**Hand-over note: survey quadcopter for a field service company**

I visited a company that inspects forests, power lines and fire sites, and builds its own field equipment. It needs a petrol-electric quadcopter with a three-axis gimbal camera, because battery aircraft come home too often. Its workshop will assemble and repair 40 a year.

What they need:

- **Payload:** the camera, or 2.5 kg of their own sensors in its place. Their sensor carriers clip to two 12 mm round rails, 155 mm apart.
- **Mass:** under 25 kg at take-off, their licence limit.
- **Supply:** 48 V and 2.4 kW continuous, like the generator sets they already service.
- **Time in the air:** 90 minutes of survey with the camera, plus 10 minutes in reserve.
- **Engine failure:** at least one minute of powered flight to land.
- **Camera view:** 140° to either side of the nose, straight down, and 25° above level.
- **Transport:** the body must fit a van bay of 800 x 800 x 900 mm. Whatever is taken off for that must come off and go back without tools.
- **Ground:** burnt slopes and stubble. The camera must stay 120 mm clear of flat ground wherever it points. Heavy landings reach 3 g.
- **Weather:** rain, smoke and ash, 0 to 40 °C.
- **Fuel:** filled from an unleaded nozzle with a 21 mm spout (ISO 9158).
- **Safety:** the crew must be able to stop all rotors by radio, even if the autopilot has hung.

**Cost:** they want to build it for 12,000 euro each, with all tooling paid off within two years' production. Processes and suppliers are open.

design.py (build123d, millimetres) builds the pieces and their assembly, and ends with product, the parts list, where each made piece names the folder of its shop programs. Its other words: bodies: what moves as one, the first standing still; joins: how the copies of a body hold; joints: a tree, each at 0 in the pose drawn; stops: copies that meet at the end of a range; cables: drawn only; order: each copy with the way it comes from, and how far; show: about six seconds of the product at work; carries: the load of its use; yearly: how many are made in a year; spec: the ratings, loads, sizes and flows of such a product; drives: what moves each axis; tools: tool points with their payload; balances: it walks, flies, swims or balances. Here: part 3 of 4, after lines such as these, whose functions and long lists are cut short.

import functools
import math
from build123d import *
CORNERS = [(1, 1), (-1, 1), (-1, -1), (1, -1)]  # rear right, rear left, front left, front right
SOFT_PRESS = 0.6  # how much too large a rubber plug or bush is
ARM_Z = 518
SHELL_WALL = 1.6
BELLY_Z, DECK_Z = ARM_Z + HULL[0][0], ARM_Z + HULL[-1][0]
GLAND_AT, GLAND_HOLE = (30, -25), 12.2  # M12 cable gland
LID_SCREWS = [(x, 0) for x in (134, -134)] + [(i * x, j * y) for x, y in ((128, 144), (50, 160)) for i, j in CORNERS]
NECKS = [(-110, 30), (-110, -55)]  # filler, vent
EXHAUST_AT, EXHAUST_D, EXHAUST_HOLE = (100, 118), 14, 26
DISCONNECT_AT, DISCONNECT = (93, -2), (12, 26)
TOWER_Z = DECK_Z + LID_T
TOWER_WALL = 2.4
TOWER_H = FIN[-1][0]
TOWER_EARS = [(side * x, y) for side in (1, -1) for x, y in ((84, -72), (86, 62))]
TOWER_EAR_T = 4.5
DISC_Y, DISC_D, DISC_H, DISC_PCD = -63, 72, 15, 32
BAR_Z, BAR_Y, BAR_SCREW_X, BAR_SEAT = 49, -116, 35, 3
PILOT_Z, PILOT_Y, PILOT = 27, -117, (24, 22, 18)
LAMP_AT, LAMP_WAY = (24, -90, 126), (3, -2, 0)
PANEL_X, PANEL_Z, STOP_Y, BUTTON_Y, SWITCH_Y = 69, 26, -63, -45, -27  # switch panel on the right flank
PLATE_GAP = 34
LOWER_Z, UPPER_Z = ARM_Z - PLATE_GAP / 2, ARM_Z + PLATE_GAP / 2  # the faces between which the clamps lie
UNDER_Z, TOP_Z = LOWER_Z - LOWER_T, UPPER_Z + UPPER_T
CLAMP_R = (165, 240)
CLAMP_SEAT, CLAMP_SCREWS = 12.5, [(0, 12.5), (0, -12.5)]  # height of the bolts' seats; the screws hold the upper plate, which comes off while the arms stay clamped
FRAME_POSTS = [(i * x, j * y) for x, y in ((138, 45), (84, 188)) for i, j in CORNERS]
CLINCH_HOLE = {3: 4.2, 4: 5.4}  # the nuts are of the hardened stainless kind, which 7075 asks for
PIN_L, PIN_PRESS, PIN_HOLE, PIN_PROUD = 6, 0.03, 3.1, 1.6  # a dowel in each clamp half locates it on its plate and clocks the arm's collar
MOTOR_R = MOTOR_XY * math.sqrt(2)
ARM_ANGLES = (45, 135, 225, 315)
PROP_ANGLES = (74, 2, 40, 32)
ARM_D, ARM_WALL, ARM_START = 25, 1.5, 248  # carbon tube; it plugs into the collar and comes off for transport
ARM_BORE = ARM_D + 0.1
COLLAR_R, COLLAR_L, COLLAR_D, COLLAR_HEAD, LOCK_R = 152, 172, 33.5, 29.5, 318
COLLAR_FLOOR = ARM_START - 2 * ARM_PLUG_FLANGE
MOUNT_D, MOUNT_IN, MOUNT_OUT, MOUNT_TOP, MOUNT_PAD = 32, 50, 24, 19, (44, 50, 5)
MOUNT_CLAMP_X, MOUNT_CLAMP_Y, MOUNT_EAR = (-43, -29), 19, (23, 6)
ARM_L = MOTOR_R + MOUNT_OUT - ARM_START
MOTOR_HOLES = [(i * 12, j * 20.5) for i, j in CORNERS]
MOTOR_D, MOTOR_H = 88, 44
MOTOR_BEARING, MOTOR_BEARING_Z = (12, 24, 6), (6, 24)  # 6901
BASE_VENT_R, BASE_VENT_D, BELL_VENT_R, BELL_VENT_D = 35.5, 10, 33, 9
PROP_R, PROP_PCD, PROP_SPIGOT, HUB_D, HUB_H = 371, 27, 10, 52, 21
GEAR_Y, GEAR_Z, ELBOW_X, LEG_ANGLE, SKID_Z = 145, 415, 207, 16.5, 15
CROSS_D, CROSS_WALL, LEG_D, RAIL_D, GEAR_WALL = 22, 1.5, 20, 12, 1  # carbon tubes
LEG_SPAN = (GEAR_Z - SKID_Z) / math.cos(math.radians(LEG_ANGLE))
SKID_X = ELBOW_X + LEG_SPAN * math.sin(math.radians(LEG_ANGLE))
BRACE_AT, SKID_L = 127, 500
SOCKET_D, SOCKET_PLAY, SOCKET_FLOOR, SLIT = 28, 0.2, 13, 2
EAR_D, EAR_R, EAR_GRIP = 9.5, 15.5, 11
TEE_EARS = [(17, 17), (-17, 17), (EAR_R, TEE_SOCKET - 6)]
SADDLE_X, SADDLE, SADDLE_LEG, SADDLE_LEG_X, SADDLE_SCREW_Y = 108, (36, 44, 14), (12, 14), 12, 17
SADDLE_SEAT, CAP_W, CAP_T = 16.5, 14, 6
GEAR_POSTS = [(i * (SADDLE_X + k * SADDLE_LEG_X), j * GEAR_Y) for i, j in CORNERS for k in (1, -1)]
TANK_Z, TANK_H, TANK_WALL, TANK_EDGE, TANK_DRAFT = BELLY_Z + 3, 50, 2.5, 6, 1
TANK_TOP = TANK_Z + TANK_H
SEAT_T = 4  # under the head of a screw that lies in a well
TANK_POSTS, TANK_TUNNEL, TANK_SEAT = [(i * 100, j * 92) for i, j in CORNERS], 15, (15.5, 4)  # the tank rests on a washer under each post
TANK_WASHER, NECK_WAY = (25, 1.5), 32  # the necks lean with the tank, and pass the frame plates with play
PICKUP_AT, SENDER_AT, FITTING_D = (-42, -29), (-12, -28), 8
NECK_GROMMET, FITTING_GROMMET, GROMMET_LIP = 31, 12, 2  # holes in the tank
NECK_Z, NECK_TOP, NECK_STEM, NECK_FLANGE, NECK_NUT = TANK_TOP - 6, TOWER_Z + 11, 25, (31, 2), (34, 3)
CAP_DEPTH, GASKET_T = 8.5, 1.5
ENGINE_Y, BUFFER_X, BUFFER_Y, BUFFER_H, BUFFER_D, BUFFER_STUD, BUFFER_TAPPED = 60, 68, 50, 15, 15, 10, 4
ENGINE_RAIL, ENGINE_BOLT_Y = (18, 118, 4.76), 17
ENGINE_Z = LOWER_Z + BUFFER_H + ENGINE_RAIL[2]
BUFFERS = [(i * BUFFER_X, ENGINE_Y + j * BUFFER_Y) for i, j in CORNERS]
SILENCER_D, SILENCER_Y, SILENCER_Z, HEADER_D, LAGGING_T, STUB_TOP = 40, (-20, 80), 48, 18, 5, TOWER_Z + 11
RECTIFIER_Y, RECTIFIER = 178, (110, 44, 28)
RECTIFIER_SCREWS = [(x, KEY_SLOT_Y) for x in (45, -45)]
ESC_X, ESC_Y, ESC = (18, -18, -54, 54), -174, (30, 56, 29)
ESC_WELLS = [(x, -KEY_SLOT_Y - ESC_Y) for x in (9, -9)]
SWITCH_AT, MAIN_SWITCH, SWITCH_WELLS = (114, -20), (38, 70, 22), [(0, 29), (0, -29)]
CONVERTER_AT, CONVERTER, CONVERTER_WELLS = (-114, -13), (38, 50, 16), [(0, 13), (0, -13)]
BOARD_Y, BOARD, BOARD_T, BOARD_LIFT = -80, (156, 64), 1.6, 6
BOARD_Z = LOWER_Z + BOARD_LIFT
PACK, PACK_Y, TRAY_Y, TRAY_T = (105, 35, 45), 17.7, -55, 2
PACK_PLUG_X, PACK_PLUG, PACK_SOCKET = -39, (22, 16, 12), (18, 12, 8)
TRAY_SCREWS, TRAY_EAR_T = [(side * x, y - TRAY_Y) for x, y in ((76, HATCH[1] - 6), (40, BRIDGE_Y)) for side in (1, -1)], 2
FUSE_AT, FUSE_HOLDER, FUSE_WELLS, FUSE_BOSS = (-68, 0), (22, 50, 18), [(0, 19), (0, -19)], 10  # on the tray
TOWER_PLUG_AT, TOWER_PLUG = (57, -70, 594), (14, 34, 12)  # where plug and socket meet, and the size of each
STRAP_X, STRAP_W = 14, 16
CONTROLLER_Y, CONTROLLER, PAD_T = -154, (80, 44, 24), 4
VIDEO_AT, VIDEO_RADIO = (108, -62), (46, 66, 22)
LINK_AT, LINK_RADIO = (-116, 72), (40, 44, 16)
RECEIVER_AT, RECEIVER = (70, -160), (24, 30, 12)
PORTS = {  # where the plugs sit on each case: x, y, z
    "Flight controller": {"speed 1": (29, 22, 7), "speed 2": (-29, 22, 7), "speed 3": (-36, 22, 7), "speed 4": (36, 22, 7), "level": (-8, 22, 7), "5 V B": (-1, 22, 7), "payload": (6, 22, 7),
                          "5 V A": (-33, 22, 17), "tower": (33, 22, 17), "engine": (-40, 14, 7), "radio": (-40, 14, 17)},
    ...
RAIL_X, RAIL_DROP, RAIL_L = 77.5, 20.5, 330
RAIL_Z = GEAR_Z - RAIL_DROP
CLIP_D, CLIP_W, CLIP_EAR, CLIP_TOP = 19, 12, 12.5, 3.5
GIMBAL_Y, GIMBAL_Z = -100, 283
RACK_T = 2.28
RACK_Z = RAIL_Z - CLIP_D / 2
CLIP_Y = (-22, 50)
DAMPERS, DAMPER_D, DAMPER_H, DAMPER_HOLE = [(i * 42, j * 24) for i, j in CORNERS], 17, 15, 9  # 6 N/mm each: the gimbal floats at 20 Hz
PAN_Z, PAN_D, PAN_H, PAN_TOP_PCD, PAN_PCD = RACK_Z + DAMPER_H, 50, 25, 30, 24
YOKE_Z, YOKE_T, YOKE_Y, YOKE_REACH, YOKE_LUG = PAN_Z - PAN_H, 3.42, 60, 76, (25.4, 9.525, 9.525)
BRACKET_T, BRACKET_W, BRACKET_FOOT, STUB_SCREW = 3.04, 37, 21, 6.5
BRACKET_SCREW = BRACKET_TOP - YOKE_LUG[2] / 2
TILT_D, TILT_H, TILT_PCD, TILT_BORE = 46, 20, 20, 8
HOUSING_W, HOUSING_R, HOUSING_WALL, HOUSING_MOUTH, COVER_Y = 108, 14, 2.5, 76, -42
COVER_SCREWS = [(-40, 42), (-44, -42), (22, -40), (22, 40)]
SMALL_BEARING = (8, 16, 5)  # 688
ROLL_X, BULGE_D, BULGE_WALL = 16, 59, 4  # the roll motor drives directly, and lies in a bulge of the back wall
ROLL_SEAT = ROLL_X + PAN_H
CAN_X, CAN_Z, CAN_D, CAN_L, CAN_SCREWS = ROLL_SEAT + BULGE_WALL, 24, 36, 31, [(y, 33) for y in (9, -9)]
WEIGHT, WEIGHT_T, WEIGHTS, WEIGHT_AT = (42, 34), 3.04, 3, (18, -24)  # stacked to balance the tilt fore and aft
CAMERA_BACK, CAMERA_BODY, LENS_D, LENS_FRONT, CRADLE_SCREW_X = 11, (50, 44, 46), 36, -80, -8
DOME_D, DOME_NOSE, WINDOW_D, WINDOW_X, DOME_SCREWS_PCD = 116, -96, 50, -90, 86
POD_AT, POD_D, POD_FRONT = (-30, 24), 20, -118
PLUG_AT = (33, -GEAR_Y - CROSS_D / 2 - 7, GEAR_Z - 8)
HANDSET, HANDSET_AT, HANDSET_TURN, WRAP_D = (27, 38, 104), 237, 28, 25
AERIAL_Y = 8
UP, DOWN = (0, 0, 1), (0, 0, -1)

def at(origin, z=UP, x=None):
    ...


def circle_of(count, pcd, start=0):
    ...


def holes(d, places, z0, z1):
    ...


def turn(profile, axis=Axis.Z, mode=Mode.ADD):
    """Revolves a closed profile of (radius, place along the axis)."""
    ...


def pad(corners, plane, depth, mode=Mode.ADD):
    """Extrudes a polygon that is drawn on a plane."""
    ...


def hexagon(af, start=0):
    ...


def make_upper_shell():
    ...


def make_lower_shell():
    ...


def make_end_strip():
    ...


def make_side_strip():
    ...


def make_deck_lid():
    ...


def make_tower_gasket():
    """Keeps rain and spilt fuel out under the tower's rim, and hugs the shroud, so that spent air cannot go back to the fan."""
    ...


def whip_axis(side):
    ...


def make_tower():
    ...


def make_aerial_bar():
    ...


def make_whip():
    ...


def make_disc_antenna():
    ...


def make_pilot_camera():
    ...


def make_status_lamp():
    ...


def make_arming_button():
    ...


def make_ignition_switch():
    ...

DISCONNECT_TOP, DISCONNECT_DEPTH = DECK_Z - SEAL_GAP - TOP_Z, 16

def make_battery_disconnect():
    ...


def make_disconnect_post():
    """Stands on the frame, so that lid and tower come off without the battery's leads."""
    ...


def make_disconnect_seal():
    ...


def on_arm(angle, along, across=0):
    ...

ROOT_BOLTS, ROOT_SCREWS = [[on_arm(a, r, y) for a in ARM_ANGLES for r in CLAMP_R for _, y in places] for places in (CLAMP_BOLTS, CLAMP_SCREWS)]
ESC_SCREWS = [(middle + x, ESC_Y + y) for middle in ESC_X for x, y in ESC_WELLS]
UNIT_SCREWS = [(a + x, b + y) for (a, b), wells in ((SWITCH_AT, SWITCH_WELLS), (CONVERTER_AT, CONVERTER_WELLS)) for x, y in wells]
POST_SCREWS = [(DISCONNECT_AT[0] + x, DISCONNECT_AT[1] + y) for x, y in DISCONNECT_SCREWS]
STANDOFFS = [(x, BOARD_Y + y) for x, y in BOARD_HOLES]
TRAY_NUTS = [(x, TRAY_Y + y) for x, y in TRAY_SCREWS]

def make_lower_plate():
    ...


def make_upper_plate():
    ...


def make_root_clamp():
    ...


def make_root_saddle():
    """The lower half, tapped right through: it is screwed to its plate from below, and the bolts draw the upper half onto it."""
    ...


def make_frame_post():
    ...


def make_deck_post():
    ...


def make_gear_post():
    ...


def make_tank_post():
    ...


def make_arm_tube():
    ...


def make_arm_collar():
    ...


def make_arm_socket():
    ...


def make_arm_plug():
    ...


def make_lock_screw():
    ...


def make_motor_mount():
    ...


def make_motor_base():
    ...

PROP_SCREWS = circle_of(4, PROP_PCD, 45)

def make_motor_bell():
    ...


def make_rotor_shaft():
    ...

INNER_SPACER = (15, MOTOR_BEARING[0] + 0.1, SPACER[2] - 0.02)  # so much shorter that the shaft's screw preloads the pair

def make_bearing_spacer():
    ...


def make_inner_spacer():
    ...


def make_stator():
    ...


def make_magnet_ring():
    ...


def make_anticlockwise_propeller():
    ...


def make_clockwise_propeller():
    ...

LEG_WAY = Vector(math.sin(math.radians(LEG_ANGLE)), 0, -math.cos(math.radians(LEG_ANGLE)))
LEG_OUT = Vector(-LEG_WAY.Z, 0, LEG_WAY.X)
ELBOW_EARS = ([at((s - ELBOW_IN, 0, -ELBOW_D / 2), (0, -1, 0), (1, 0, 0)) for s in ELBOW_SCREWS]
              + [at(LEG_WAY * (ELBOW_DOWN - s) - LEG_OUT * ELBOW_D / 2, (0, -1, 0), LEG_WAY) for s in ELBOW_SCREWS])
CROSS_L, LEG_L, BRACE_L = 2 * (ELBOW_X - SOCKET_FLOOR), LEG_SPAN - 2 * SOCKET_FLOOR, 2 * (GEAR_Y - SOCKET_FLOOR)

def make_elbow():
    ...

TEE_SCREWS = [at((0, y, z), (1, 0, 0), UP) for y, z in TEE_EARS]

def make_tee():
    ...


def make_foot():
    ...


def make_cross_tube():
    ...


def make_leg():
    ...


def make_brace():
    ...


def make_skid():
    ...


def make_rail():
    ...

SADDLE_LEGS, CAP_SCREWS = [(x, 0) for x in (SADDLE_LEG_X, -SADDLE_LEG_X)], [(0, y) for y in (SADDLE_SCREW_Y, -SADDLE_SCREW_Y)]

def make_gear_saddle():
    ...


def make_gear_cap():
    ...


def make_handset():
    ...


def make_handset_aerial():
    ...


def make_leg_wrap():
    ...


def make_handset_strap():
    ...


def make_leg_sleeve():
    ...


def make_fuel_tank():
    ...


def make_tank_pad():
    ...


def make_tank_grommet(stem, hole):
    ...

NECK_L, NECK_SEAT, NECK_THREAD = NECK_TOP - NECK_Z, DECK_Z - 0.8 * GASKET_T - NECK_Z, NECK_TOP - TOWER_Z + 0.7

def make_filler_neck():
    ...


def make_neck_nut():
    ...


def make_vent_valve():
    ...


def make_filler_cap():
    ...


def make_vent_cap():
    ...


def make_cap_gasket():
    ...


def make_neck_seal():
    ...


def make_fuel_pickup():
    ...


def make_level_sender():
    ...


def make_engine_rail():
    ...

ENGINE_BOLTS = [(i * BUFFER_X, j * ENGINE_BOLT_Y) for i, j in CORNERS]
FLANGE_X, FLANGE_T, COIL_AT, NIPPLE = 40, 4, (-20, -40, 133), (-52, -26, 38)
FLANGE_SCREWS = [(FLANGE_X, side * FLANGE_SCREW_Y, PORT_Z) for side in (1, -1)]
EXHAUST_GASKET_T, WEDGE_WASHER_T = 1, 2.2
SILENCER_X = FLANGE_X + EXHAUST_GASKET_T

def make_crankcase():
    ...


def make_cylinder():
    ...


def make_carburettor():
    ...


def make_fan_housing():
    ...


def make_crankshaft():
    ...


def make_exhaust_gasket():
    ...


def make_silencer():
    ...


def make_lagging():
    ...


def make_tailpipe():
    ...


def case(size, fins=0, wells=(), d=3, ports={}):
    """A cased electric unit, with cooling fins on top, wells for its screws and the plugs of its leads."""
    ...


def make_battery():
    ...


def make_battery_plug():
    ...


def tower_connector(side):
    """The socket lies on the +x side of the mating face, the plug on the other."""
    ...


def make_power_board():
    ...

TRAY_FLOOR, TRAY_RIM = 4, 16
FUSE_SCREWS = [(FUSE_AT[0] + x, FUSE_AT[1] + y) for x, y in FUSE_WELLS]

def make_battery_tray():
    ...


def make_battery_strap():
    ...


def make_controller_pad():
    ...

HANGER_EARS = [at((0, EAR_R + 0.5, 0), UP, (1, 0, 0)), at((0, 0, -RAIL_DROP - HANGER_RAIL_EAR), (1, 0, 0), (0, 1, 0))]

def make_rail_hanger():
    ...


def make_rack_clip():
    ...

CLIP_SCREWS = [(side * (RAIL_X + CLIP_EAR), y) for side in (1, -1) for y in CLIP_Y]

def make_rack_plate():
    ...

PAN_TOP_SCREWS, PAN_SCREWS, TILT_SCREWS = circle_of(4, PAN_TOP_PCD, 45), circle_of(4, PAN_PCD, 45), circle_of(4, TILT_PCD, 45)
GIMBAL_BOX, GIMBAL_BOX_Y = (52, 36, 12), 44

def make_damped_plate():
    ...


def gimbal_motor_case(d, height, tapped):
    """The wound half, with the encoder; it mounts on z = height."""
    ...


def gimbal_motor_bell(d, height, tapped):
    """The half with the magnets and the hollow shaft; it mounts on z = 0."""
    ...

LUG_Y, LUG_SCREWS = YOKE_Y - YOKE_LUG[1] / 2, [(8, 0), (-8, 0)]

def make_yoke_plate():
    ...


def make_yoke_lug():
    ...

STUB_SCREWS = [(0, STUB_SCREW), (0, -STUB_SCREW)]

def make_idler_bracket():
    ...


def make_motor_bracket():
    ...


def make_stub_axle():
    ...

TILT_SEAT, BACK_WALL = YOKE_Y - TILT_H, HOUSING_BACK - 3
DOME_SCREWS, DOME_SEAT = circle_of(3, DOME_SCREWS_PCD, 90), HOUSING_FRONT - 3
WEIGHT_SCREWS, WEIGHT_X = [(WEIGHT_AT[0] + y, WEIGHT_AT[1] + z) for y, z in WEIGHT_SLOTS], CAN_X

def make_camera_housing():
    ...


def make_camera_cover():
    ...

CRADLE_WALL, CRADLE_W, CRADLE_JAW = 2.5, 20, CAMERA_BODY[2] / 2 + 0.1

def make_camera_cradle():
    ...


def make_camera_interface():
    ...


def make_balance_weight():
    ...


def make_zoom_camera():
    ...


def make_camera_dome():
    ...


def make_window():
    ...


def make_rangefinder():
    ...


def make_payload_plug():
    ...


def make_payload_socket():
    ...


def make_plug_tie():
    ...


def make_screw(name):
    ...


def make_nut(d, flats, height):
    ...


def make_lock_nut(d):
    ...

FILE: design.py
def make_clinch_nut(d):
    body, height = {3: (6.3, 1.5), 4: (7.9, 2)}[d]
    with BuildPart() as nut:
        turn([(d / 2, -0.9), (CLINCH_HOLE[d] / 2, -0.9), (CLINCH_HOLE[d] / 2, 0), (body / 2, 0), (body / 2, height), (d / 2, height)])
    return nut.part


def make_ring(bore, outside, low, high):
    with BuildPart() as ring:
        turn([(bore / 2, low), (outside / 2, low), (outside / 2, high), (bore / 2, high)])
    return ring.part


def make_bearing(bore, outside, width):
    """The inner and the outer ring."""
    split_d = bore + 0.32 * (outside - bore)
    inner, outer = make_ring(bore, split_d, 0, width), make_ring(split_d + 0.6, outside, 0, width)
    rims = lambda ring: ring.edges().filter_by(GeomType.CIRCLE).group_by(SortBy.RADIUS)
    return inner.chamfer(0.2, None, rims(inner)[0]), outer.chamfer(0.2, None, rims(outer)[-1])


def make_dowel():
    with BuildPart() as pin:
        turn([(0, 0), (1.2, 0), (1.5, 0.3), (1.5, PIN_L - 0.3), (1.2, PIN_L), (0, PIN_L)])
    return pin.part


def make_thumb_screw():
    with BuildPart() as screw:
        turn([(0, -8), (1.2, -8), (1.5, -7.7), (1.5, 0), (3, 0), (3, 5), (5.7, 5), (6, 5.3), (6, 7.2), (5.7, 7.5), (0, 7.5)])
    return screw.part


def make_buffer():
    with BuildPart() as buffer:
        r = BUFFER_D / 2
        top = [(r, 1.5), (r - 0.3, 1.5), (r - 0.3, 0), (2, 0), (2, 0.5 - BUFFER_STUD), (1.5, -BUFFER_STUD), (0, -BUFFER_STUD)]
        turn([(0, BUFFER_TAPPED), (2, BUFFER_TAPPED), *top[3::-1], *[(x, BUFFER_H - z) for x, z in top]])
    return buffer.part


def make_damper_ball():
    with BuildPart() as ball:
        r, neck, bore = DAMPER_D / 2, DAMPER_HOLE / 2, 2.5
        with BuildSketch(Plane.XZ):
            with BuildLine():
                end = [(neck + 2, 0), (neck, 0), (neck, -RACK_T), (neck + 1.5, -RACK_T), (neck - 0.5, -RACK_T - 2), (bore, -RACK_T - 2), (bore, 2), (neck + 0.5, 2)]
                Polyline(*end)
                Polyline(*[(x, DAMPER_H - z) for x, z in end])
                for (x, z), bulge in ((end[0], r), (end[-1], r - 1.8)):
                    ThreePointArc((x, z), (bulge, DAMPER_H / 2), (x, DAMPER_H - z))
            make_face()
        revolve(axis=Axis.Z)
    return ball.part


def make_lead_bush(bore, hole, length, flange):
    with BuildPart() as bush:
        r = (hole + SOFT_PRESS) / 2
        turn([(bore / 2, -length), (r - 0.5, -length), (r, 1 - length), (r, 0), (flange / 2, 0), (flange / 2, 1), (bore / 2, 1)])
    return bush.part


def make_rail_plug():
    with BuildPart() as plug:
        rib = (RAIL_D + SOFT_PRESS) / 2 - GEAR_WALL
        turn([(0, 2), (RAIL_D / 2 - 1, 2), (RAIL_D / 2, 1), (RAIL_D / 2, 0), (rib, 0), (rib, -8), (rib - 0.8, -9), (rib - 1.8, -9), (rib - 1.8, 0), (0, 0)])
    return plug.part


def make_cable_gland():
    with BuildPart() as gland:
        turn([(0, -8), (6, -8), (6, 5.5), (8.35, 5.5), (8.35, 16), (7.95, 17.1), (6, 22), (0, 22)])
        pad(hexagon(15), Plane.XY, 3.5)
        holes(6.5, [(0, 0)], -8, 22)
    return gland.part


# ---------------------------------------------------------------- where every copy stands

def spots(places, z, way=UP):
    return [at((x, y, z), way, (1, 0, 0)) for x, y in places]


def within(frames, places):
    return [frame * place for frame in frames for place in places]


ALONG = (1, 0, 0)
ARMS = [Location((0, 0, ARM_Z), (0, 0, angle)) for angle in ARM_ANGLES]
MOUNTS = within(ARMS, [Pos(MOTOR_R, 0, 0)])
ROOT_CLAMPS = within(ARMS, [Pos(r, 0, 0) for r in CLAMP_R])
ROOT_SADDLES = within(ROOT_CLAMPS, [Rot(180, 0, 0)])
ARM_JOINTS = within(ARMS, [at((COLLAR_FLOOR, 0, 0), ALONG, DOWN)])
MOTORS = within(MOUNTS, [Pos(0, 0, MOUNT_TOP)])
ROTORS = [Location(motor.position, (0, 0, angle)) for motor, angle in zip(MOTORS, PROP_ANGLES)]
ELBOWS = [Location((i * ELBOW_X, j * GEAR_Y, GEAR_Z), (0, 0, 90 - 90 * i)) for i, j in CORNERS]
LEGS = within(ELBOWS, [at((0, 0, 0), -LEG_WAY, LEG_OUT)])
TEES = within(LEGS, [Pos(0, 0, -LEG_SPAN)]) + [leg * at((0, 0, -BRACE_AT), (0, -i * j, 0), ALONG) for leg, (i, j) in zip(LEGS, CORNERS)]
HANGERS = [Location((i * RAIL_X, j * GEAR_Y, GEAR_Z), (0, 0, 90 + 90 * j)) for i, j in CORNERS]
EARS = within(ELBOWS, ELBOW_EARS) + within(TEES, TEE_SCREWS) + within(HANGERS, HANGER_EARS)
SADDLES = [Pos(i * SADDLE_X, j * GEAR_Y, GEAR_Z) for i, j in CORNERS]
TOWER = [Pos(0, 0, TOWER_Z)]
WHIPS = within(TOWER, [at(*whip_axis(side)) for side in (1, -1)])
ENGINE = [Pos(0, ENGINE_Y, ENGINE_Z)]
TRAY = [Pos(0, TRAY_Y, TOP_Z)]
PACKS = within(TRAY, [Pos(0, y, TRAY_FLOOR) for y in (-PACK_Y, PACK_Y)])
RACK = [Pos(0, GIMBAL_Y, 0)]
LUGS = within(RACK, [Pos(0, y, YOKE_Z - YOKE_T - YOKE_LUG[2] / 2) for y in (LUG_Y, -LUG_Y)])
GIMBAL = [Pos(0, GIMBAL_Y, GIMBAL_Z)]
ROLL = within(GIMBAL, [at((0, 0, 0), ALONG, UP)])
ROLL_MOTOR_AT = within(ROLL, [Pos(0, 0, ROLL_X)])
TILT = within(GIMBAL, [at((0, TILT_SEAT, 0), (0, 1, 0), (-1, 0, 0))])
BRACKETS = within(GIMBAL, [at((0, side * YOKE_Y, 0), (0, side, 0), (-side, 0, 0)) for side in (-1, 1)])
WRAP = [LEGS[2] * Location((0, 0, -HANDSET_AT), (0, 0, HANDSET_TURN))]
RADIO = within(WRAP, [Pos(WRAP_D / 2, 0, 0)])
CLINCHED = {"Upper plate-1": spots(TRAY_NUTS, UPPER_Z, DOWN), "Deck lid-1": spots(TOWER_EARS, DECK_Z, DOWN), "Lower plate-1": spots(ESC_SCREWS + UNIT_SCREWS + STANDOFFS, UNDER_Z, DOWN)}

PLACES = {
    "Lower plate": [Pos(0, 0, UNDER_Z)],
    "Upper plate": [Pos(0, 0, UPPER_Z)],
    "Root screw": spots(ROOT_BOLTS, UNDER_Z, DOWN),
    "Floor nut": spots(RECTIFIER_SCREWS, UNDER_Z, DOWN),
    "Root bolt": spots(ROOT_BOLTS, ARM_Z + CLAMP_SEAT),
    "Plate screw": spots(ROOT_SCREWS, TOP_Z),
    "Root saddle": ROOT_SADDLES,
    "Root clamp": ROOT_CLAMPS,
    "Arm pin": within(ROOT_SADDLES + ROOT_CLAMPS, [Pos(0, 0, PLATE_GAP / 2 + PIN_PROUD - PIN_L)]),
    "Frame post": spots(FRAME_POSTS, LOWER_Z),
    "Frame screw": spots(FRAME_POSTS, UNDER_Z, DOWN) + spots(FRAME_POSTS, TOP_Z),
    "Gear post": spots(GEAR_POSTS, BELLY_Z),
    "Gear post screw": spots(GEAR_POSTS + TANK_POSTS, LOWER_Z),
    "Deck post": spots(LID_SCREWS, TOP_Z),
    "Deck post screw": spots(LID_SCREWS, UPPER_Z, DOWN),
    "Upper shell": [Pos(0, 0, ARM_Z)],
    "Lower shell": [Pos(0, 0, ARM_Z)],
    "End strip": [Location((0, 0, ARM_Z), (0, 0, angle)) for angle in (0, 180)],
    "Side strip": [Location((0, 0, ARM_Z), (0, 0, angle)) for angle in (0, 180)],
    "Cable gland": spots([GLAND_AT], BELLY_Z, DOWN),
    "Gland nut": spots([GLAND_AT], BELLY_Z + SHELL_WALL),
    "Deck lid": [Pos(0, 0, DECK_Z)],

    "Lid screw": spots(LID_SCREWS, TOWER_Z),
    "Clinch nut": [place for places in CLINCHED.values() for place in places],
    "Tower gasket": TOWER,
    "Tower": TOWER,
    "Thumb screw": spots(TOWER_EARS, TOWER_Z + TOWER_EAR_T),
    "Disc antenna": within(TOWER, [Pos(0, DISC_Y, TOWER_H)]),
    "Disc screw": spots([(x, y + DISC_Y) for x, y in circle_of(3, DISC_PCD, 90)], TOWER_Z + TOWER_H - TOWER_WALL, DOWN),
    "Whip antenna": WHIPS,
    "Whip insert": WHIPS,
    "Aerial bar": TOWER,
    "Tapping screw": within(TOWER, [at((side * BAR_SCREW_X, BAR_Y - BAR_SEAT, BAR_Z), (0, -1, 0)) for side in (1, -1)]) + spots(POST_SCREWS, UPPER_Z, DOWN),
    "Pilot camera": within(TOWER, [Pos(0, PILOT_Y, PILOT_Z)]),
    "Status lamp": within(TOWER, [at(Vector(LAMP_AT) + Vector(LAMP_WAY).normalized(), LAMP_WAY)]),
    "Stop button": within(TOWER, [at((PANEL_X, STOP_Y, PANEL_Z), ALONG, UP)]),
    "Arming button": within(TOWER, [at((PANEL_X, BUTTON_Y, PANEL_Z), ALONG, UP)]),
    "Ignition switch": within(TOWER, [at((PANEL_X, SWITCH_Y, PANEL_Z), ALONG, UP)]),
    "Switch nut": within(TOWER, [at((PANEL_X, y, PANEL_Z), ALONG, UP) for y in (STOP_Y, BUTTON_Y, SWITCH_Y)]),
    "Battery disconnect": spots([DISCONNECT_AT], TOP_Z + DISCONNECT_TOP),
    "Disconnect post": spots([DISCONNECT_AT], TOP_Z),
    "Disconnect seal": spots([DISCONNECT_AT], TOP_Z + DISCONNECT_TOP),
    "Arm tube": within(ARMS, [at((ARM_START, 0, 0), ALONG, DOWN)]),
    "Arm bush": within(ARMS, [at((ARM_START + ARM_L, 0, 0), ALONG)]),
    "Arm collar": within(ARMS, [at((COLLAR_R, 0, 0), ALONG, DOWN)]),
    "Collar bush": within(ARMS, [at((COLLAR_R, 0, 0), (-1, 0, 0))]),
    "Arm socket": ARM_JOINTS,
    "Arm plug": ARM_JOINTS,
    "Lock screw": within(ARMS, [Pos(LOCK_R, 0, ARM_D / 2)]),
    "Motor mount": MOUNTS,
    "Mount pin": within(MOUNTS, [at((0, 0, PIN_L - MOUNT_D / 2), DOWN)]),
    "Mount screw": within(MOUNTS, spots([(x, MOUNT_CLAMP_Y) for x in MOUNT_CLAMP_X], 0.5 - MOUNT_EAR[1], DOWN)),
    "Motor screw": within(MOTORS, spots(MOTOR_HOLES, -MOUNT_PAD[2], DOWN)),
    "Motor base": MOTORS,
    "Motor lead bush": within(MOTORS, spots([(BASE_VENT_R, 0)], 0, DOWN)),
    "Stator": MOTORS,
    "Rotor bearing outer": within(MOTORS, [Pos(0, 0, z) for z in MOTOR_BEARING_Z]),
    "Rotor bearing inner": within(MOTORS, [Pos(0, 0, z) for z in MOTOR_BEARING_Z]),
    "Bearing spacer": within(MOTORS, [Pos(0, 0, MOTOR_BEARING_Z[0] + MOTOR_BEARING[2])]),
    "Inner spacer": within(MOTORS, [Pos(0, 0, MOTOR_BEARING_Z[1] - INNER_SPACER[2])]),
    "Motor bell": ROTORS,
    "Magnet ring": ROTORS,
    "Rotor shaft": ROTORS,
    "Shaft washer": within(ROTORS, [at((0, 0, MOTOR_BEARING_Z[0]), DOWN)]),
    "Shaft screw": within(ROTORS, [at((0, 0, MOTOR_BEARING_Z[0] - 1), DOWN)]),  # carries thrust, and no torque
    "Anticlockwise propeller": within(ROTORS[::2], [Pos(0, 0, MOTOR_H)]),
    "Clockwise propeller": within(ROTORS[1::2], [Pos(0, 0, MOTOR_H)]),
    "Propeller screw": within(ROTORS, spots(PROP_SCREWS, MOTOR_H + HUB_H - 4)),
    "Gear saddle": SADDLES,
    "Saddle screw": within(SADDLES, spots(SADDLE_LEGS, SADDLE_SEAT, DOWN)),
    "Gear cap": SADDLES,
    "Gear cap screw": within(SADDLES, spots(CAP_SCREWS, -CAP_T, DOWN)),
    "Cross tube": [at((-CROSS_L / 2, j * GEAR_Y, GEAR_Z), ALONG) for j in (1, -1)],
    "Elbow": ELBOWS,
    "Leg": within(LEGS, [Pos(0, 0, SOCKET_FLOOR - LEG_SPAN)]),
    "Tee": TEES,
    "Brace": within(TEES[4:6], [Pos(0, 0, SOCKET_FLOOR)]),
    "Skid": [at((i * SKID_X, -SKID_L / 2, SKID_Z), (0, 1, 0)) for i in (1, -1)],
    "Foot": [Location((i * SKID_X, j * SKID_L / 2, SKID_Z), (0, 0, 90 - 90 * j)) for i, j in CORNERS],
    "Rail hanger": HANGERS,
    "Clamp screw": within(EARS, [Pos(0, 0, EAR_GRIP / 2)]),
    "Clamp nut": within(EARS, [Pos(0, 0, -EAR_GRIP / 2) * Rot(180, 0, 0)]),
    "Rail": [at((i * RAIL_X, -RAIL_L / 2, RAIL_Z), (0, 1, 0)) for i in (1, -1)],
    "Rail plug": [at((i * RAIL_X, j * RAIL_L / 2, RAIL_Z), (0, j, 0)) for i, j in CORNERS],
    "Leg sleeve": LEGS[2:3],
    "Leg wrap": WRAP,
    "Handset": RADIO,
    "Handset aerial": within(RADIO, [Pos(HANDSET[0] / 2, AERIAL_Y, HANDSET[2] / 2)]),
    "Handset strap": within(WRAP, [Pos(0, 0, -26)]),
    "Fuel tank": [Pos(0, 0, TANK_Z)],
    "Tank post": spots(TANK_POSTS, TANK_Z + TANK_SEAT[1]),
    "Tank pad": spots(TANK_POSTS, TANK_TOP),
    "Tank washer": spots(TANK_POSTS, TANK_Z + TANK_SEAT[1], DOWN),
    "Tank screw": spots(TANK_POSTS, TANK_Z + TANK_SEAT[1] - TANK_WASHER[1], DOWN),
    "Neck grommet": spots(NECKS, TANK_TOP),
    "Fitting grommet": spots([PICKUP_AT, SENDER_AT], TANK_TOP),
    "Fuel pickup": spots([PICKUP_AT], TANK_TOP + GROMMET_LIP),
    "Level sender": spots([SENDER_AT], TANK_TOP + GROMMET_LIP),
    "Filler neck": spots(NECKS, NECK_Z),
    "Neck seal": spots(NECKS, NECK_Z + NECK_SEAT),
    "Neck nut": spots(NECKS, TOWER_Z),
    "Vent valve": spots(NECKS[1:], NECK_TOP),
    "Cap gasket": spots(NECKS, NECK_TOP),
    "Filler cap": spots(NECKS[:1], NECK_TOP + 0.8 * GASKET_T - CAP_DEPTH),
    "Vent cap": spots(NECKS[1:], NECK_TOP + 0.8 * GASKET_T - CAP_DEPTH),
    "Engine buffer": spots(BUFFERS, LOWER_Z),
    "Buffer screw": spots(BUFFERS, UNDER_Z, DOWN),
    "Buffer nut": spots(BUFFERS, ENGINE_Z),
    "Engine rail": spots([(i * BUFFER_X, ENGINE_Y) for i in (1, -1)], LOWER_Z + BUFFER_H),
    "Engine bolt": within(ENGINE, spots(ENGINE_BOLTS, -ENGINE_RAIL[2], DOWN)),
    "Crankcase": ENGINE,
    "Cylinder": ENGINE,
    "Carburettor": ENGINE,
    "Fan housing": ENGINE,
    "Crankshaft": ENGINE,
    "Exhaust gasket": ENGINE,
    "Silencer": ENGINE,
    "Silencer washer": within(ENGINE, [at((SILENCER_X + FLANGE_T, y, z), ALONG) for _, y, z in FLANGE_SCREWS]),
    "Silencer screw": within(ENGINE, [at((SILENCER_X + FLANGE_T + WEDGE_WASHER_T, y, z), ALONG) for _, y, z in FLANGE_SCREWS]),
    "Silencer lagging": ENGINE,
    "Tailpipe": spots([EXHAUST_AT], STUB_TOP),
    "Deck screw": spots(TRAY_NUTS, TOP_Z + TRAY_EAR_T),
    "Rectifier": [Pos(0, RECTIFIER_Y, LOWER_Z)],
    "Rectifier screw": spots(RECTIFIER_SCREWS, LOWER_Z + SEAT_T),
    "Speed controller": spots([(x, ESC_Y) for x in ESC_X], LOWER_Z),
    "Main switch": spots([SWITCH_AT], LOWER_Z),
    "Payload converter": spots([CONVERTER_AT], LOWER_Z),
    "Controller screw": spots(ESC_SCREWS + UNIT_SCREWS, LOWER_Z + SEAT_T),
    "Standoff": spots(STANDOFFS, LOWER_Z),
    "Board screw": spots(STANDOFFS, BOARD_Z + BOARD_T),
    "Power board": [Pos(0, BOARD_Y, BOARD_Z)],
    "Battery tray": TRAY,
    "Battery": PACKS,
    "Battery plug": within(PACKS, [Pos(PACK_PLUG_X, 0, PACK[2])]),
    "Battery strap": within(TRAY, [at((x, 0, 0), ALONG, (0, 1, 0)) for x in (STRAP_X, -STRAP_X)]),
    "Main fuse": within(TRAY, [Pos(*FUSE_AT, FUSE_BOSS)]),
    "Fuse screw": within(TRAY, spots(FUSE_SCREWS, FUSE_BOSS + SEAT_T)),
    "Tower socket": [Pos(TOWER_PLUG_AT)],
    "Tower plug": [Pos(TOWER_PLUG_AT)],
    "Controller pad": [Pos(0, CONTROLLER_Y, TOP_Z)],
    "Flight controller": [Pos(0, CONTROLLER_Y, TOP_Z + PAD_T)],
    "Video radio": spots([VIDEO_AT], TOP_Z),
    "Control radio": spots([LINK_AT], TOP_Z),
    "Stop receiver": spots([RECEIVER_AT], TOP_Z),
    "Rack clip": within(RACK, [Location((side * RAIL_X, y, RAIL_Z), (0, 0, 90 - 90 * side)) for side in (1, -1) for y in CLIP_Y]),
    "Clip nut": within(RACK, [Location((x, y, RAIL_Z + CLIP_TOP), (0, 0, 30)) for x, y in CLIP_SCREWS]),
    "Clip screw": within(RACK, spots(CLIP_SCREWS, RACK_Z - RACK_T, DOWN)),
    "Rack plate": within(RACK, [Pos(0, 0, RACK_Z - RACK_T)]),
    "Gimbal damper": within(RACK, spots(DAMPERS, RACK_Z)),
    "Damped plate": within(RACK, [Pos(0, 0, PAN_Z)]),
    "Gimbal controller": within(RACK, [Pos(0, GIMBAL_BOX_Y, PAN_Z + RACK_T)]),
    "Pan motor": within(RACK, [Pos(0, 0, YOKE_Z)]),
    "Pan motor bell": within(RACK, [Pos(0, 0, YOKE_Z)]),
    "Pan motor screw": within(RACK, spots(PAN_TOP_SCREWS, PAN_Z + RACK_T)),
    "Yoke plate": within(RACK, [Pos(0, 0, YOKE_Z)]),
    "Yoke lug": LUGS,
    "Lug screw": within(LUGS, spots(LUG_SCREWS, YOKE_LUG[2] / 2 + YOKE_T)),
    "Yoke screw": within(RACK, spots(PAN_SCREWS, YOKE_Z - YOKE_T, DOWN)),
    "Idler bracket": BRACKETS[:1],
    "Motor bracket": BRACKETS[1:],
    "Bracket screw": within(BRACKETS, [Pos(0, BRACKET_SCREW, BRACKET_T)]),
    "Stub axle": within(BRACKETS[:1], [Rot(0, 180, 0)]),
    "Pivot screw": within(BRACKETS[:1], spots(STUB_SCREWS, BRACKET_T)) + within(BRACKETS[1:], spots(TILT_SCREWS, BRACKET_T)),
    "Tilt motor": TILT,
    "Tilt motor bell": TILT,
    "Camera housing": GIMBAL,
    "Camera cover": GIMBAL,
    "Cover screw": within(GIMBAL, [at((x, COVER_Y - 3, z), (0, -1, 0)) for x, z in COVER_SCREWS]),
    "Housing screw": within(TILT, spots(TILT_SCREWS, -HOUSING_WALL, DOWN)) + within(GIMBAL, [at((ROLL_SEAT, y, z), (-1, 0, 0)) for y, z in CAN_SCREWS]),
    "Gimbal bearing outer": within(GIMBAL, [at((0, -HOUSING_W / 2, 0), (0, 1, 0))]),
    "Gimbal bearing inner": within(GIMBAL, [at((0, -HOUSING_W / 2, 0), (0, 1, 0))]),
    "Roll motor": ROLL_MOTOR_AT,
    "Roll motor bell": ROLL_MOTOR_AT,
    "Roll motor screw": within(ROLL, spots(PAN_TOP_SCREWS, CAN_X)),
    "Camera interface": within(ROLL, [Pos(CAN_Z, 0, CAN_X)]),
    "Balance weight": within(GIMBAL, [at((WEIGHT_X + k * WEIGHT_T, *WEIGHT_AT), ALONG, (0, 1, 0)) for k in range(WEIGHTS)]),
    "Weight insert": within(GIMBAL, [at((WEIGHT_X, y, z), ALONG) for y, z in WEIGHT_SCREWS]),
    "Weight screw": within(GIMBAL, [at((WEIGHT_X + WEIGHTS * WEIGHT_T, y, z), ALONG) for y, z in WEIGHT_SCREWS]),
    "Camera cradle": GIMBAL,
    "Zoom camera": GIMBAL,
    "Camera screw": within(ROLL, spots(PAN_SCREWS, CAMERA_BACK + 2, DOWN)),
    "Camera dome": GIMBAL,
    "Dome screw": within(GIMBAL, [at((DOME_SEAT, y, z), (-1, 0, 0)) for y, z in DOME_SCREWS]),
    "Cradle screw": within(GIMBAL, [at((CRADLE_SCREW_X, 0, side * (CRADLE_JAW + CRADLE_WALL)), (0, 0, side)) for side in (1, -1)]),
    "Window": within(GIMBAL, [at((WINDOW_X, 0, 0), (-1, 0, 0))]),
    "Rangefinder": within(GIMBAL, [at((POD_FRONT + 26, *POD_AT), (-1, 0, 0))]),
    "Payload plug": [Pos(PLUG_AT)],
    "Payload socket": [Pos(PLUG_AT)],
    "Plug tie": [at((PLUG_AT[0] + 22, -GEAR_Y, GEAR_Z), ALONG, (0, 1, 0))],
}

# Screws are A2 stainless. Each one that has no lock nut goes into metal with thread locker; the silencer's run too hot for it, and have wedge lock washers.
SCREWS = {
    "Root bolt": "ISO4762 M4x20", "Plate screw": "ISO4762 M3x8", "Root screw": "ISO7380 M4x10", "Frame screw": "ISO7380 M3x8", "Gear post screw": "ISO7380 M4x10", "Deck post screw": "ISO7380 M3x8", "Lid screw": "ISO7380 M3x12",
    "Disc screw": "ISO4762 M3x8", "Tapping screw": "TAPPING 2.9x9.5", "Mount screw": "ISO4762 M3x12", "Motor screw": "ISO4762 M4x12", "Shaft screw": "ISO7380 M5x10",
    "Propeller screw": "ISO4762 M4x25", "Saddle screw": "ISO4762 M4x20", "Gear cap screw": "ISO4762 M4x16", "Clamp screw": "ISO4762 M3x16", "Tank screw": "ISO7380 M4x10",
    "Buffer screw": "ISO7380 M4x5", "Silencer screw": "ISO4017 M5x16", "Fuse screw": "TAPPING 2.9x13", "Engine bolt": "ISO4762 M5x12", "Deck screw": "ISO7380 M3x6", "Rectifier screw": "ISO7380 M4x8",
    "Controller screw": "ISO7380 M3x8", "Board screw": "ISO7380 M3x12", "Clip screw": "ISO7380 M3x20", "Pan motor screw": "ISO7380 M3x6",
    "Yoke screw": "ISO10642 M3x8", "Lug screw": "ISO7380 M3x12", "Bracket screw": "ISO7380 M4x12", "Pivot screw": "ISO7380 M3x8", "Cover screw": "TAPPING 2.9x9.5", "Housing screw": "ISO7380 M3x8",
    "Roll motor screw": "ISO10642 M3x8", "Weight screw": "ISO4762 M3x16", "Camera screw": "ISO7380 M3x8", "Cradle screw": "ISO7380 M3x8", "Dome screw": "TAPPING 2.9x9.5",
}


def placed(name, part=None):
    part = part or make_screw(SCREWS[name])
    return [place * part for place in PLACES[name]]


if __name__ == "__main__":
    rotor_inner, rotor_outer = make_bearing(*MOTOR_BEARING)
    small_inner, small_outer = make_bearing(*SMALL_BEARING)
    assembly = Compound(children=[
        *placed("Lower plate", make_lower_plate()),  # Lower plate
        *placed("Upper plate", make_upper_plate()),  # Upper plate
        *placed("Root screw"),  # Root screw
        *placed("Floor nut", make_clinch_nut(4)),  # Floor nut
        *placed("Root bolt"),  # Root bolt
        *placed("Plate screw"),  # Plate screw
        *placed("Root saddle", make_root_saddle()),  # Root saddle
        *placed("Root clamp", make_root_clamp()),  # Root clamp
        *placed("Arm pin", make_dowel()),  # Arm pin
        *placed("Frame post", make_frame_post()),  # Frame post
        *placed("Frame screw"),  # Frame screw
        *placed("Gear post", make_gear_post()),  # Gear post
        *placed("Gear post screw"),  # Gear post screw
        *placed("Deck post", make_deck_post()),  # Deck post
        *placed("Deck post screw"),  # Deck post screw
        *placed("Upper shell", make_upper_shell()),  # Upper shell
        *placed("Lower shell", make_lower_shell()),  # Lower shell
        *placed("End strip", make_end_strip()),  # End strip
        *placed("Side strip", make_side_strip()),  # Side strip
        *placed("Cable gland", make_cable_gland()),  # Cable gland
        *placed("Gland nut", make_nut(12, 18, 6)),  # Gland nut
        *placed("Deck lid", make_deck_lid()),  # Deck lid
        *placed("Lid screw"),  # Lid screw
        *placed("Clinch nut", make_clinch_nut(3)),  # Clinch nut
        *placed("Tower gasket", make_tower_gasket()),  # Tower gasket
        *placed("Tower", make_tower()),  # Tower
        *placed("Thumb screw", make_thumb_screw()),  # Thumb screw
        *placed("Disc antenna", make_disc_antenna()),  # Disc antenna
        *placed("Disc screw"),  # Disc screw
        *placed("Whip antenna", make_whip()),  # Whip antenna
        *placed("Whip insert", make_ring(6, 7, -8, 0)),  # Whip insert
        *placed("Aerial bar", make_aerial_bar()),  # Aerial bar
        *placed("Tapping screw"),  # Tapping screw
        *placed("Pilot camera", make_pilot_camera()),  # Pilot camera
        *placed("Status lamp", make_status_lamp()),  # Status lamp
        *placed("Stop button", make_arming_button()),  # Stop button
        *placed("Arming button", make_arming_button()),  # Arming button
        *placed("Ignition switch", make_ignition_switch()),  # Ignition switch
        *placed("Switch nut", make_nut(6, 10, 3)),  # Switch nut
        *placed("Battery disconnect", make_battery_disconnect()),  # Battery disconnect
        *placed("Disconnect post", make_disconnect_post()),  # Disconnect post
        *placed("Disconnect seal", make_disconnect_seal()),  # Disconnect seal
        *placed("Arm tube", make_arm_tube()),  # Arm tube
        *placed("Arm bush", make_lead_bush(18, ARM_D - 2 * ARM_WALL, 6, 25)),  # Arm bush
        *placed("Arm collar", make_arm_collar()),  # Arm collar
        *placed("Collar bush", make_lead_bush(21, ARM_BORE, 6, 28)),  # Collar bush
        *placed("Arm socket", make_arm_socket()),  # Arm socket
        *placed("Arm plug", make_arm_plug()),  # Arm plug
        *placed("Lock screw", make_lock_screw()),  # Lock screw
        *placed("Motor mount", make_motor_mount()),  # Motor mount
        *placed("Mount pin", make_dowel()),  # Mount pin
        *placed("Mount screw"),  # Mount screw
        *placed("Motor screw"),  # Motor screw
        *placed("Motor base", make_motor_base()),  # Motor base
        *placed("Motor lead bush", make_lead_bush(7.5, BASE_VENT_D, 4, 14)),  # Motor lead bush
        *placed("Stator", make_stator()),  # Stator
        *placed("Rotor bearing outer", rotor_outer),  # Rotor bearing outer
        *placed("Rotor bearing inner", rotor_inner),  # Rotor bearing inner
        *placed("Bearing spacer", make_bearing_spacer()),  # Bearing spacer
        *placed("Inner spacer", make_inner_spacer()),  # Inner spacer
        *placed("Motor bell", make_motor_bell()),  # Motor bell
        *placed("Magnet ring", make_magnet_ring()),  # Magnet ring
        *placed("Rotor shaft", make_rotor_shaft()),  # Rotor shaft
        *placed("Shaft washer", make_ring(5.3, 15, 0, 1)),  # Shaft washer
        *placed("Shaft screw"),  # Shaft screw
        *placed("Anticlockwise propeller", make_anticlockwise_propeller()),  # Anticlockwise propeller
        *placed("Clockwise propeller", make_clockwise_propeller()),  # Clockwise propeller
        *placed("Propeller screw"),  # Propeller screw
        *placed("Gear saddle", make_gear_saddle()),  # Gear saddle
        *placed("Saddle screw"),  # Saddle screw
        *placed("Gear cap", make_gear_cap()),  # Gear cap
        *placed("Gear cap screw"),  # Gear cap screw
        *placed("Cross tube", make_cross_tube()),  # Cross tube
        *placed("Elbow", make_elbow()),  # Elbow
        *placed("Leg", make_leg()),  # Leg
        *placed("Tee", make_tee()),  # Tee
        *placed("Brace", make_brace()),  # Brace
        *placed("Skid", make_skid()),  # Skid
        *placed("Foot", make_foot()),  # Foot
        *placed("Rail hanger", make_rail_hanger()),  # Rail hanger
        *placed("Clamp screw"),  # Clamp screw
        *placed("Clamp nut", make_lock_nut(3)),  # Clamp nut
        *placed("Rail", make_rail()),  # Rail
        *placed("Rail plug", make_rail_plug()),  # Rail plug
        *placed("Leg sleeve", make_leg_sleeve()),  # Leg sleeve
        *placed("Leg wrap", make_leg_wrap()),  # Leg wrap
        *placed("Handset", make_handset()),  # Handset
        *placed("Handset aerial", make_handset_aerial()),  # Handset aerial
        *placed("Handset strap", make_handset_strap()),  # Handset strap
        *placed("Fuel tank", make_fuel_tank()),  # Fuel tank
        *placed("Tank post", make_tank_post()),  # Tank post
        *placed("Tank pad", make_tank_pad()),  # Tank pad
        *placed("Tank washer", make_ring(5.3, TANK_WASHER[0], 0, TANK_WASHER[1])),  # Tank washer
        *placed("Tank screw"),  # Tank screw
        *placed("Neck grommet", make_tank_grommet(NECK_STEM, NECK_GROMMET)),  # Neck grommet
        *placed("Fitting grommet", make_tank_grommet(FITTING_D, FITTING_GROMMET)),  # Fitting grommet
        *placed("Fuel pickup", make_fuel_pickup()),  # Fuel pickup
        *placed("Level sender", make_level_sender()),  # Level sender
        *placed("Filler neck", make_filler_neck()),  # Filler neck
        *placed("Neck seal", make_neck_seal()),  # Neck seal
        *placed("Neck nut", make_neck_nut()),  # Neck nut
        *placed("Vent valve", make_vent_valve()),  # Vent valve
        *placed("Cap gasket", make_cap_gasket()),  # Cap gasket
        *placed("Filler cap", make_filler_cap()),  # Filler cap
        *placed("Vent cap", make_vent_cap()),  # Vent cap
        *placed("Engine buffer", make_buffer()),  # Engine buffer
        *placed("Buffer screw"),  # Buffer screw
        *placed("Buffer nut", make_lock_nut(4)),  # Buffer nut
        *placed("Engine rail", make_engine_rail()),  # Engine rail
        *placed("Engine bolt"),  # Engine bolt
        *placed("Crankcase", make_crankcase()),  # Crankcase
        *placed("Cylinder", make_cylinder()),  # Cylinder
        *placed("Carburettor", make_carburettor()),  # Carburettor
        *placed("Fan housing", make_fan_housing()),  # Fan housing
        *placed("Crankshaft", make_crankshaft()),  # Crankshaft
        *placed("Exhaust gasket", make_exhaust_gasket()),  # Exhaust gasket
        *placed("Silencer", make_silencer()),  # Silencer
        *placed("Silencer washer", make_ring(5.4, 9, 0, WEDGE_WASHER_T)),  # Silencer washer
        *placed("Silencer screw"),  # Silencer screw
        *placed("Silencer lagging", make_lagging()),  # Silencer lagging
        *placed("Tailpipe", make_tailpipe()),  # Tailpipe
        *placed("Deck screw"),  # Deck screw
        *placed("Rectifier", case(RECTIFIER, 12, [(x, y - RECTIFIER_Y) for x, y in RECTIFIER_SCREWS], 4)),  # Rectifier
        *placed("Rectifier screw"),  # Rectifier screw
        *placed("Speed controller", case(ESC, 5, ESC_WELLS)),  # Speed controller
        *placed("Main switch", case(MAIN_SWITCH, wells=SWITCH_WELLS, ports=PORTS["Main switch"])),  # Main switch
        *placed("Payload converter", case(CONVERTER, wells=CONVERTER_WELLS, ports=PORTS["Payload converter"])),  # Payload converter
        *placed("Controller screw"),  # Controller screw
        *placed("Standoff", make_ring(3.2, 6, 0, BOARD_LIFT)),  # Standoff
        *placed("Board screw"),  # Board screw
        *placed("Power board", make_power_board()),  # Power board
        *placed("Battery tray", make_battery_tray()),  # Battery tray
        *placed("Battery", make_battery()),  # Battery
        *placed("Battery plug", make_battery_plug()),  # Battery plug
        *placed("Battery strap", make_battery_strap()),  # Battery strap
        *placed("Main fuse", case(FUSE_HOLDER, wells=FUSE_WELLS)),  # Main fuse
        *placed("Fuse screw"),  # Fuse screw
        *placed("Tower socket", tower_connector(1)),  # Tower socket
        *placed("Tower plug", tower_connector(-1)),  # Tower plug
        *placed("Controller pad", make_controller_pad()),  # Controller pad
        *placed("Flight controller", case(CONTROLLER, ports=PORTS["Flight controller"])),  # Flight controller
        *placed("Video radio", case(VIDEO_RADIO, 6, ports=PORTS["Video radio"])),  # Video radio
        *placed("Control radio", case(LINK_RADIO, ports=PORTS["Control radio"])),  # Control radio
        *placed("Stop receiver", case(RECEIVER, ports=PORTS["Stop receiver"])),  # Stop receiver
        *placed("Rack clip", make_rack_clip()),  # Rack clip
        *placed("Clip nut", make_lock_nut(3)),  # Clip nut
        *placed("Clip screw"),  # Clip screw
        *placed("Rack plate", make_rack_plate()),  # Rack plate
        *placed("Gimbal damper", make_damper_ball()),  # Gimbal damper
        *placed("Damped plate", make_damped_plate()),  # Damped plate
        *placed("Gimbal controller", case(GIMBAL_BOX)),  # Gimbal controller
        *placed("Pan motor", gimbal_motor_case(PAN_D, PAN_H, PAN_TOP_SCREWS)),  # Pan motor
        *placed("Pan motor bell", gimbal_motor_bell(PAN_D, PAN_H, PAN_SCREWS)),  # Pan motor bell
        *placed("Pan motor screw"),  # Pan motor screw
        *placed("Yoke plate", make_yoke_plate()),  # Yoke plate
        *placed("Yoke lug", make_yoke_lug()),  # Yoke lug
        *placed("Lug screw"),  # Lug screw
        *placed("Yoke screw"),  # Yoke screw
        *placed("Idler bracket", make_idler_bracket()),  # Idler bracket
        *placed("Motor bracket", make_motor_bracket()),  # Motor bracket
        *placed("Bracket screw"),  # Bracket screw
        *placed("Stub axle", make_stub_axle()),  # Stub axle
        *placed("Pivot screw"),  # Pivot screw
        *placed("Tilt motor", gimbal_motor_case(TILT_D, TILT_H, TILT_SCREWS)),  # Tilt motor
        *placed("Tilt motor bell", gimbal_motor_bell(TILT_D, TILT_H, TILT_SCREWS)),  # Tilt motor bell
        *placed("Camera housing", make_camera_housing()),  # Camera housing
        *placed("Camera cover", make_camera_cover()),  # Camera cover
        *placed("Cover screw"),  # Cover screw
        *placed("Housing screw"),  # Housing screw
        *placed("Gimbal bearing outer", small_outer),  # Gimbal bearing outer
        *placed("Gimbal bearing inner", small_inner),  # Gimbal bearing inner
        *placed("Roll motor", gimbal_motor_case(PAN_D, PAN_H, PAN_TOP_SCREWS)),  # Roll motor
        *placed("Roll motor bell", gimbal_motor_bell(PAN_D, PAN_H, PAN_SCREWS)),  # Roll motor bell
        *placed("Roll motor screw"),  # Roll motor screw
        *placed("Camera interface", make_camera_interface()),  # Camera interface
        *placed("Balance weight", make_balance_weight()),  # Balance weight

        *placed("Weight insert", make_ring(3, 4, -6, 0)),  # Weight insert
        *placed("Weight screw"),  # Weight screw
        *placed("Camera cradle", make_camera_cradle()),  # Camera cradle
        *placed("Zoom camera", make_zoom_camera()),  # Zoom camera
        *placed("Camera screw"),  # Camera screw
        *placed("Camera dome", make_camera_dome()),  # Camera dome
        *placed("Dome screw"),  # Dome screw
        *placed("Cradle screw"),  # Cradle screw
        *placed("Window", make_window()),  # Window
        *placed("Rangefinder", make_rangefinder()),  # Rangefinder
        *placed("Payload plug", make_payload_plug()),  # Payload plug
        *placed("Payload socket", make_payload_socket()),  # Payload socket
        *placed("Plug tie", make_plug_tie()),  # Plug tie
    ])


# ---------------------------------------------------------------- the product

def copies(name, *numbers):
    return [f"{name}-{n}" for n in numbers or range(1, len(PLACES[name]) + 1)]


def share(name, k, among=4):
    """The copies that belong to the k-th of four like units."""
    each = len(PLACES[name]) // among
    return [f"{name}-{k * each + n + 1}" for n in range(each)]


def axis_of(copy, sign=1):
    name, number = copy.rsplit("-", 1)
    return [round(sign * v, 5) + 0.0 for v in Plane(PLACES[name][int(number) - 1]).z_dir]


def put(names, way=UP, travel=120):
    return [{"put": names, "from": list(way), "travel": travel}]


def drive_in(names, sign=1, travel=50):
    """Steps that bring each copy in along its own axis."""
    ways = {}
    for name in names:
        ways.setdefault(tuple(axis_of(name, sign)), []).append(name)
    return [step for way, some in ways.items() for step in put(some, way, travel)]


def wound(names):
    return [{"put": [name], "in_place": "wound"} for name in names]


def aside(group, first, steps, way=UP, travel=250):
    """Builds a group aside and brings it in."""
    return [{"group": group, "steps": [{"put": first}, *steps]}, *put([f"@{group}"], way, travel)]


def ears(name, *numbers):
    """The numbers of the screws and nuts in these copies of a printed fitting."""
    each = {"Elbow": len(ELBOW_EARS), "Tee": len(TEE_EARS), "Rail hanger": len(HANGER_EARS)}
    before = sum(each[other] * len(PLACES[other]) for other in list(each)[:list(each).index(name)])
    return [before + each[name] * (n - 1) + k + 1 for n in numbers for k in range(each[name])]


def clamped(numbers):
    return drive_in(copies("Clamp nut", *numbers), travel=20) + drive_in(copies("Clamp screw", *numbers), travel=30)


def clinched(plate):
    return [name for name, place in zip(copies("Clinch nut"), PLACES["Clinch nut"]) if any(place is other for other in CLINCHED[plate])]


def pinned(name, first_pin):
    return [step for k, half in enumerate(copies(name)) for step in aside(f"{name.lower()} {k + 1}", [half], drive_in(copies("Arm pin", first_pin + k), travel=20), UP, 60)]


def collar_steps(k):
    return aside(f"collar {k + 1}", share("Arm collar", k), drive_in(share("Arm socket", k), travel=110) + drive_in(share("Collar bush", k)), UP, 80)


def arm_steps(k):
    one = lambda name: share(name, k)
    out = (*on_arm(ARM_ANGLES[k], 1), 0)
    lower, upper = zip(one("Rotor bearing outer"), one("Rotor bearing inner"))
    rotor = aside(f"bell {k + 1}", one("Motor bell"), put(one("Rotor shaft"), UP, 50) + put(one("Magnet ring"), DOWN, 40), UP, 60)
    motor = aside(f"motor {k + 1}", one("Motor base"), put(list(upper), DOWN, 40) + put(one("Bearing spacer") + one("Inner spacer"), DOWN, 40) + put(one("Motor lead bush"), DOWN, 20) + put(list(lower), DOWN, 40) + put(one("Stator"), UP, 40)
                  + rotor + drive_in(one("Shaft washer")) + drive_in(one("Shaft screw")), UP, 30)
    return aside(f"arm {k + 1}", one("Arm tube"), put(one("Motor mount"), out, 100) + drive_in(one("Mount pin")) + drive_in(one("Mount screw") + one("Arm bush"))
                 + motor + drive_in(one("Motor screw")) + drive_in(one("Arm plug"), -1), out, 110) + drive_in(one("Lock screw"))


def side_frame(rear, front, number):
    """Skid, legs, brace and elbows of one side; rear and front count the corners."""
    up_leg = axis_of(f"Leg-{rear}")
    steps = []
    for corner, way in ((rear, (0, 1, 0)), (front, (0, -1, 0))):
        steps += put(copies("Tee", corner), way, 160) + put(copies("Foot", corner), way, 50) + put(copies("Leg", corner), up_leg, 50) + clamped(ears("Tee", corner))
    steps += aside(f"brace {number}", copies("Brace", number), put(copies("Tee", rear + 4), (0, 1, 0), 50) + put(copies("Tee", front + 4), (0, -1, 0), 50), up_leg, 160)
    steps += clamped(ears("Tee", rear + 4, front + 4)) + put(copies("Elbow", rear, front), up_leg, 70) + clamped(ears("Elbow", rear)[2:] + ears("Elbow", front)[2:])
    return steps


def rail_steps(number, rear, front, travel):
    """A rail with its two clips and hangers, slid onto the cross tubes."""
    clips = (2 * number - 1, 2 * number)
    steps = put(copies("Rack clip", clips[1]), (0, -1, 0), 140) + put(copies("Rack clip", clips[0]), (0, -1, 0), 70) + put(copies("Clip nut", *clips), UP, 20)
    for corner, way in ((rear, (0, 1, 0)), (front, (0, -1, 0))):
        steps += aside(f"hanger {corner}", copies("Rail hanger", corner), drive_in(copies("Clamp nut", *ears("Rail hanger", corner)), travel=20), way, 50)
    return aside(f"rail {number}", copies("Rail", number), steps, (-1, 0, 0), travel)


gear_steps = (
    side_frame(1, 4, 1) + put(copies("Cross tube"), (-1, 0, 0), 50) + rail_steps(1, 1, 4, 300) + rail_steps(2, 2, 3, 150)
    + aside("left side", copies("Skid", 2), side_frame(2, 3, 2), (-1, 0, 0), 50) + clamped([k for n in (1, 2, 3, 4) for k in ears("Elbow", n)[:2]])
    + drive_in(copies("Clamp screw", *ears("Rail hanger", 1, 2, 3, 4)), travel=30) + drive_in(copies("Rail plug")))

tank_steps = put(copies("Neck grommet") + copies("Fitting grommet") + copies("Tank pad"), UP, 30) + put(["Fuel pickup-1", "Level sender-1"], UP, 70)

electric_steps = (
    put(["Rectifier-1", "Main switch-1", "Payload converter-1", *copies("Speed controller"), *copies("Standoff")]) + drive_in(copies("Controller screw") + copies("Rectifier screw"), travel=120)
    + put(["Power board-1"]) + drive_in(copies("Board screw"), travel=120))

deck_steps = (
    drive_in(clinched("Upper plate-1")) + put([*copies("Deck post"), "Disconnect post-1"]) + drive_in(copies("Deck post screw") + copies("Tapping screw", 3, 4)) + put(["Battery disconnect-1"]) + put(["Disconnect seal-1"])
    + put(["Video radio-1", "Control radio-1", "Stop receiver-1", "Controller pad-1"]) + put(["Flight controller-1"]))

tray_steps = put(["Main fuse-1"]) + drive_in(copies("Fuse screw")) + put(["Tower socket-1"], ALONG, 30)

engine_steps = (
    put(copies("Engine rail"), DOWN, 70) + drive_in(copies("Engine bolt"), travel=70) + put(["Exhaust gasket-1"], ALONG, 40) + put(["Silencer-1"], ALONG, 40)
    + drive_in(copies("Silencer washer"), travel=18) + drive_in(copies("Silencer screw"), travel=18) + wound(["Silencer lagging-1"]))

# the packs go in and come out through the lid, with only the tower off
pack_steps = put(copies("Battery"), UP, 100) + wound(copies("Battery strap")) + put(copies("Battery plug"), UP, 50) + [{"put": ["Tower plug-1"], "path": [[-10, 0, 0], [0, 0, 60]]}]

tower_steps = (
    put(["Disc antenna-1"]) + drive_in(copies("Disc screw"), travel=200) + drive_in(copies("Whip insert")) + put(["Pilot camera-1"], (0, -1, 0), 40) + drive_in(["Status lamp-1"])
    + put(["Aerial bar-1"], (0, -1, 0), 40) + put(["Stop button-1", "Arming button-1", "Ignition switch-1"], (-1, 0, 0), 30) + put(copies("Switch nut"), ALONG, 40)
    + drive_in(copies("Tapping screw", 1, 2)) + drive_in(copies("Whip antenna")))

camera_steps = (
    put(["Tilt motor-1", "Tilt motor bell-1"], (0, 1, 0), 40) + drive_in(copies("Housing screw", 1, 2, 3, 4), travel=110) + drive_in(copies("Weight insert"))
    + aside("camera head", ["Roll motor-1", "Roll motor bell-1"], put(["Camera cradle-1"], (-1, 0, 0), 30) + drive_in(copies("Camera screw")) + put(["Zoom camera-1"], (-1, 0, 0), 50)
            + drive_in(copies("Cradle screw"), travel=20), (-1, 0, 0), 120)
    + drive_in(copies("Roll motor screw")) + put(["Camera interface-1"], ALONG, 50) + drive_in(copies("Housing screw", 5, 6), travel=120)
    + aside("dome", ["Camera dome-1"], put(["Window-1", "Rangefinder-1"], (-1, 0, 0), 40), (-1, 0, 0), 50) + drive_in(copies("Dome screw"))
    + aside("cover", ["Camera cover-1"], put(["Gimbal bearing outer-1", "Gimbal bearing inner-1"], (0, -1, 0), 20), (0, -1, 0), 40) + drive_in(copies("Cover screw"))
    + put(["Stub axle-1"], (0, -1, 0), 20) + put(["Idler bracket-1"], (0, -1, 0), 20) + put(["Motor bracket-1"], (0, 1, 0), 20) + drive_in(copies("Pivot screw"))
    + [step for name in copies("Balance weight") for step in put([name], ALONG, 40)] + drive_in(copies("Weight screw")))

gimbal_steps = (
    put(copies("Gimbal damper")) + put(["Damped plate-1"])
    + put(["Pan motor-1", "Pan motor bell-1"], DOWN, 50) + drive_in(copies("Pan motor screw")) + put(["Gimbal controller-1"])
    + aside("yoke", ["Yoke plate-1"], put(copies("Yoke lug"), DOWN, 30) + drive_in(copies("Lug screw")), DOWN, 40) + drive_in(copies("Yoke screw")))
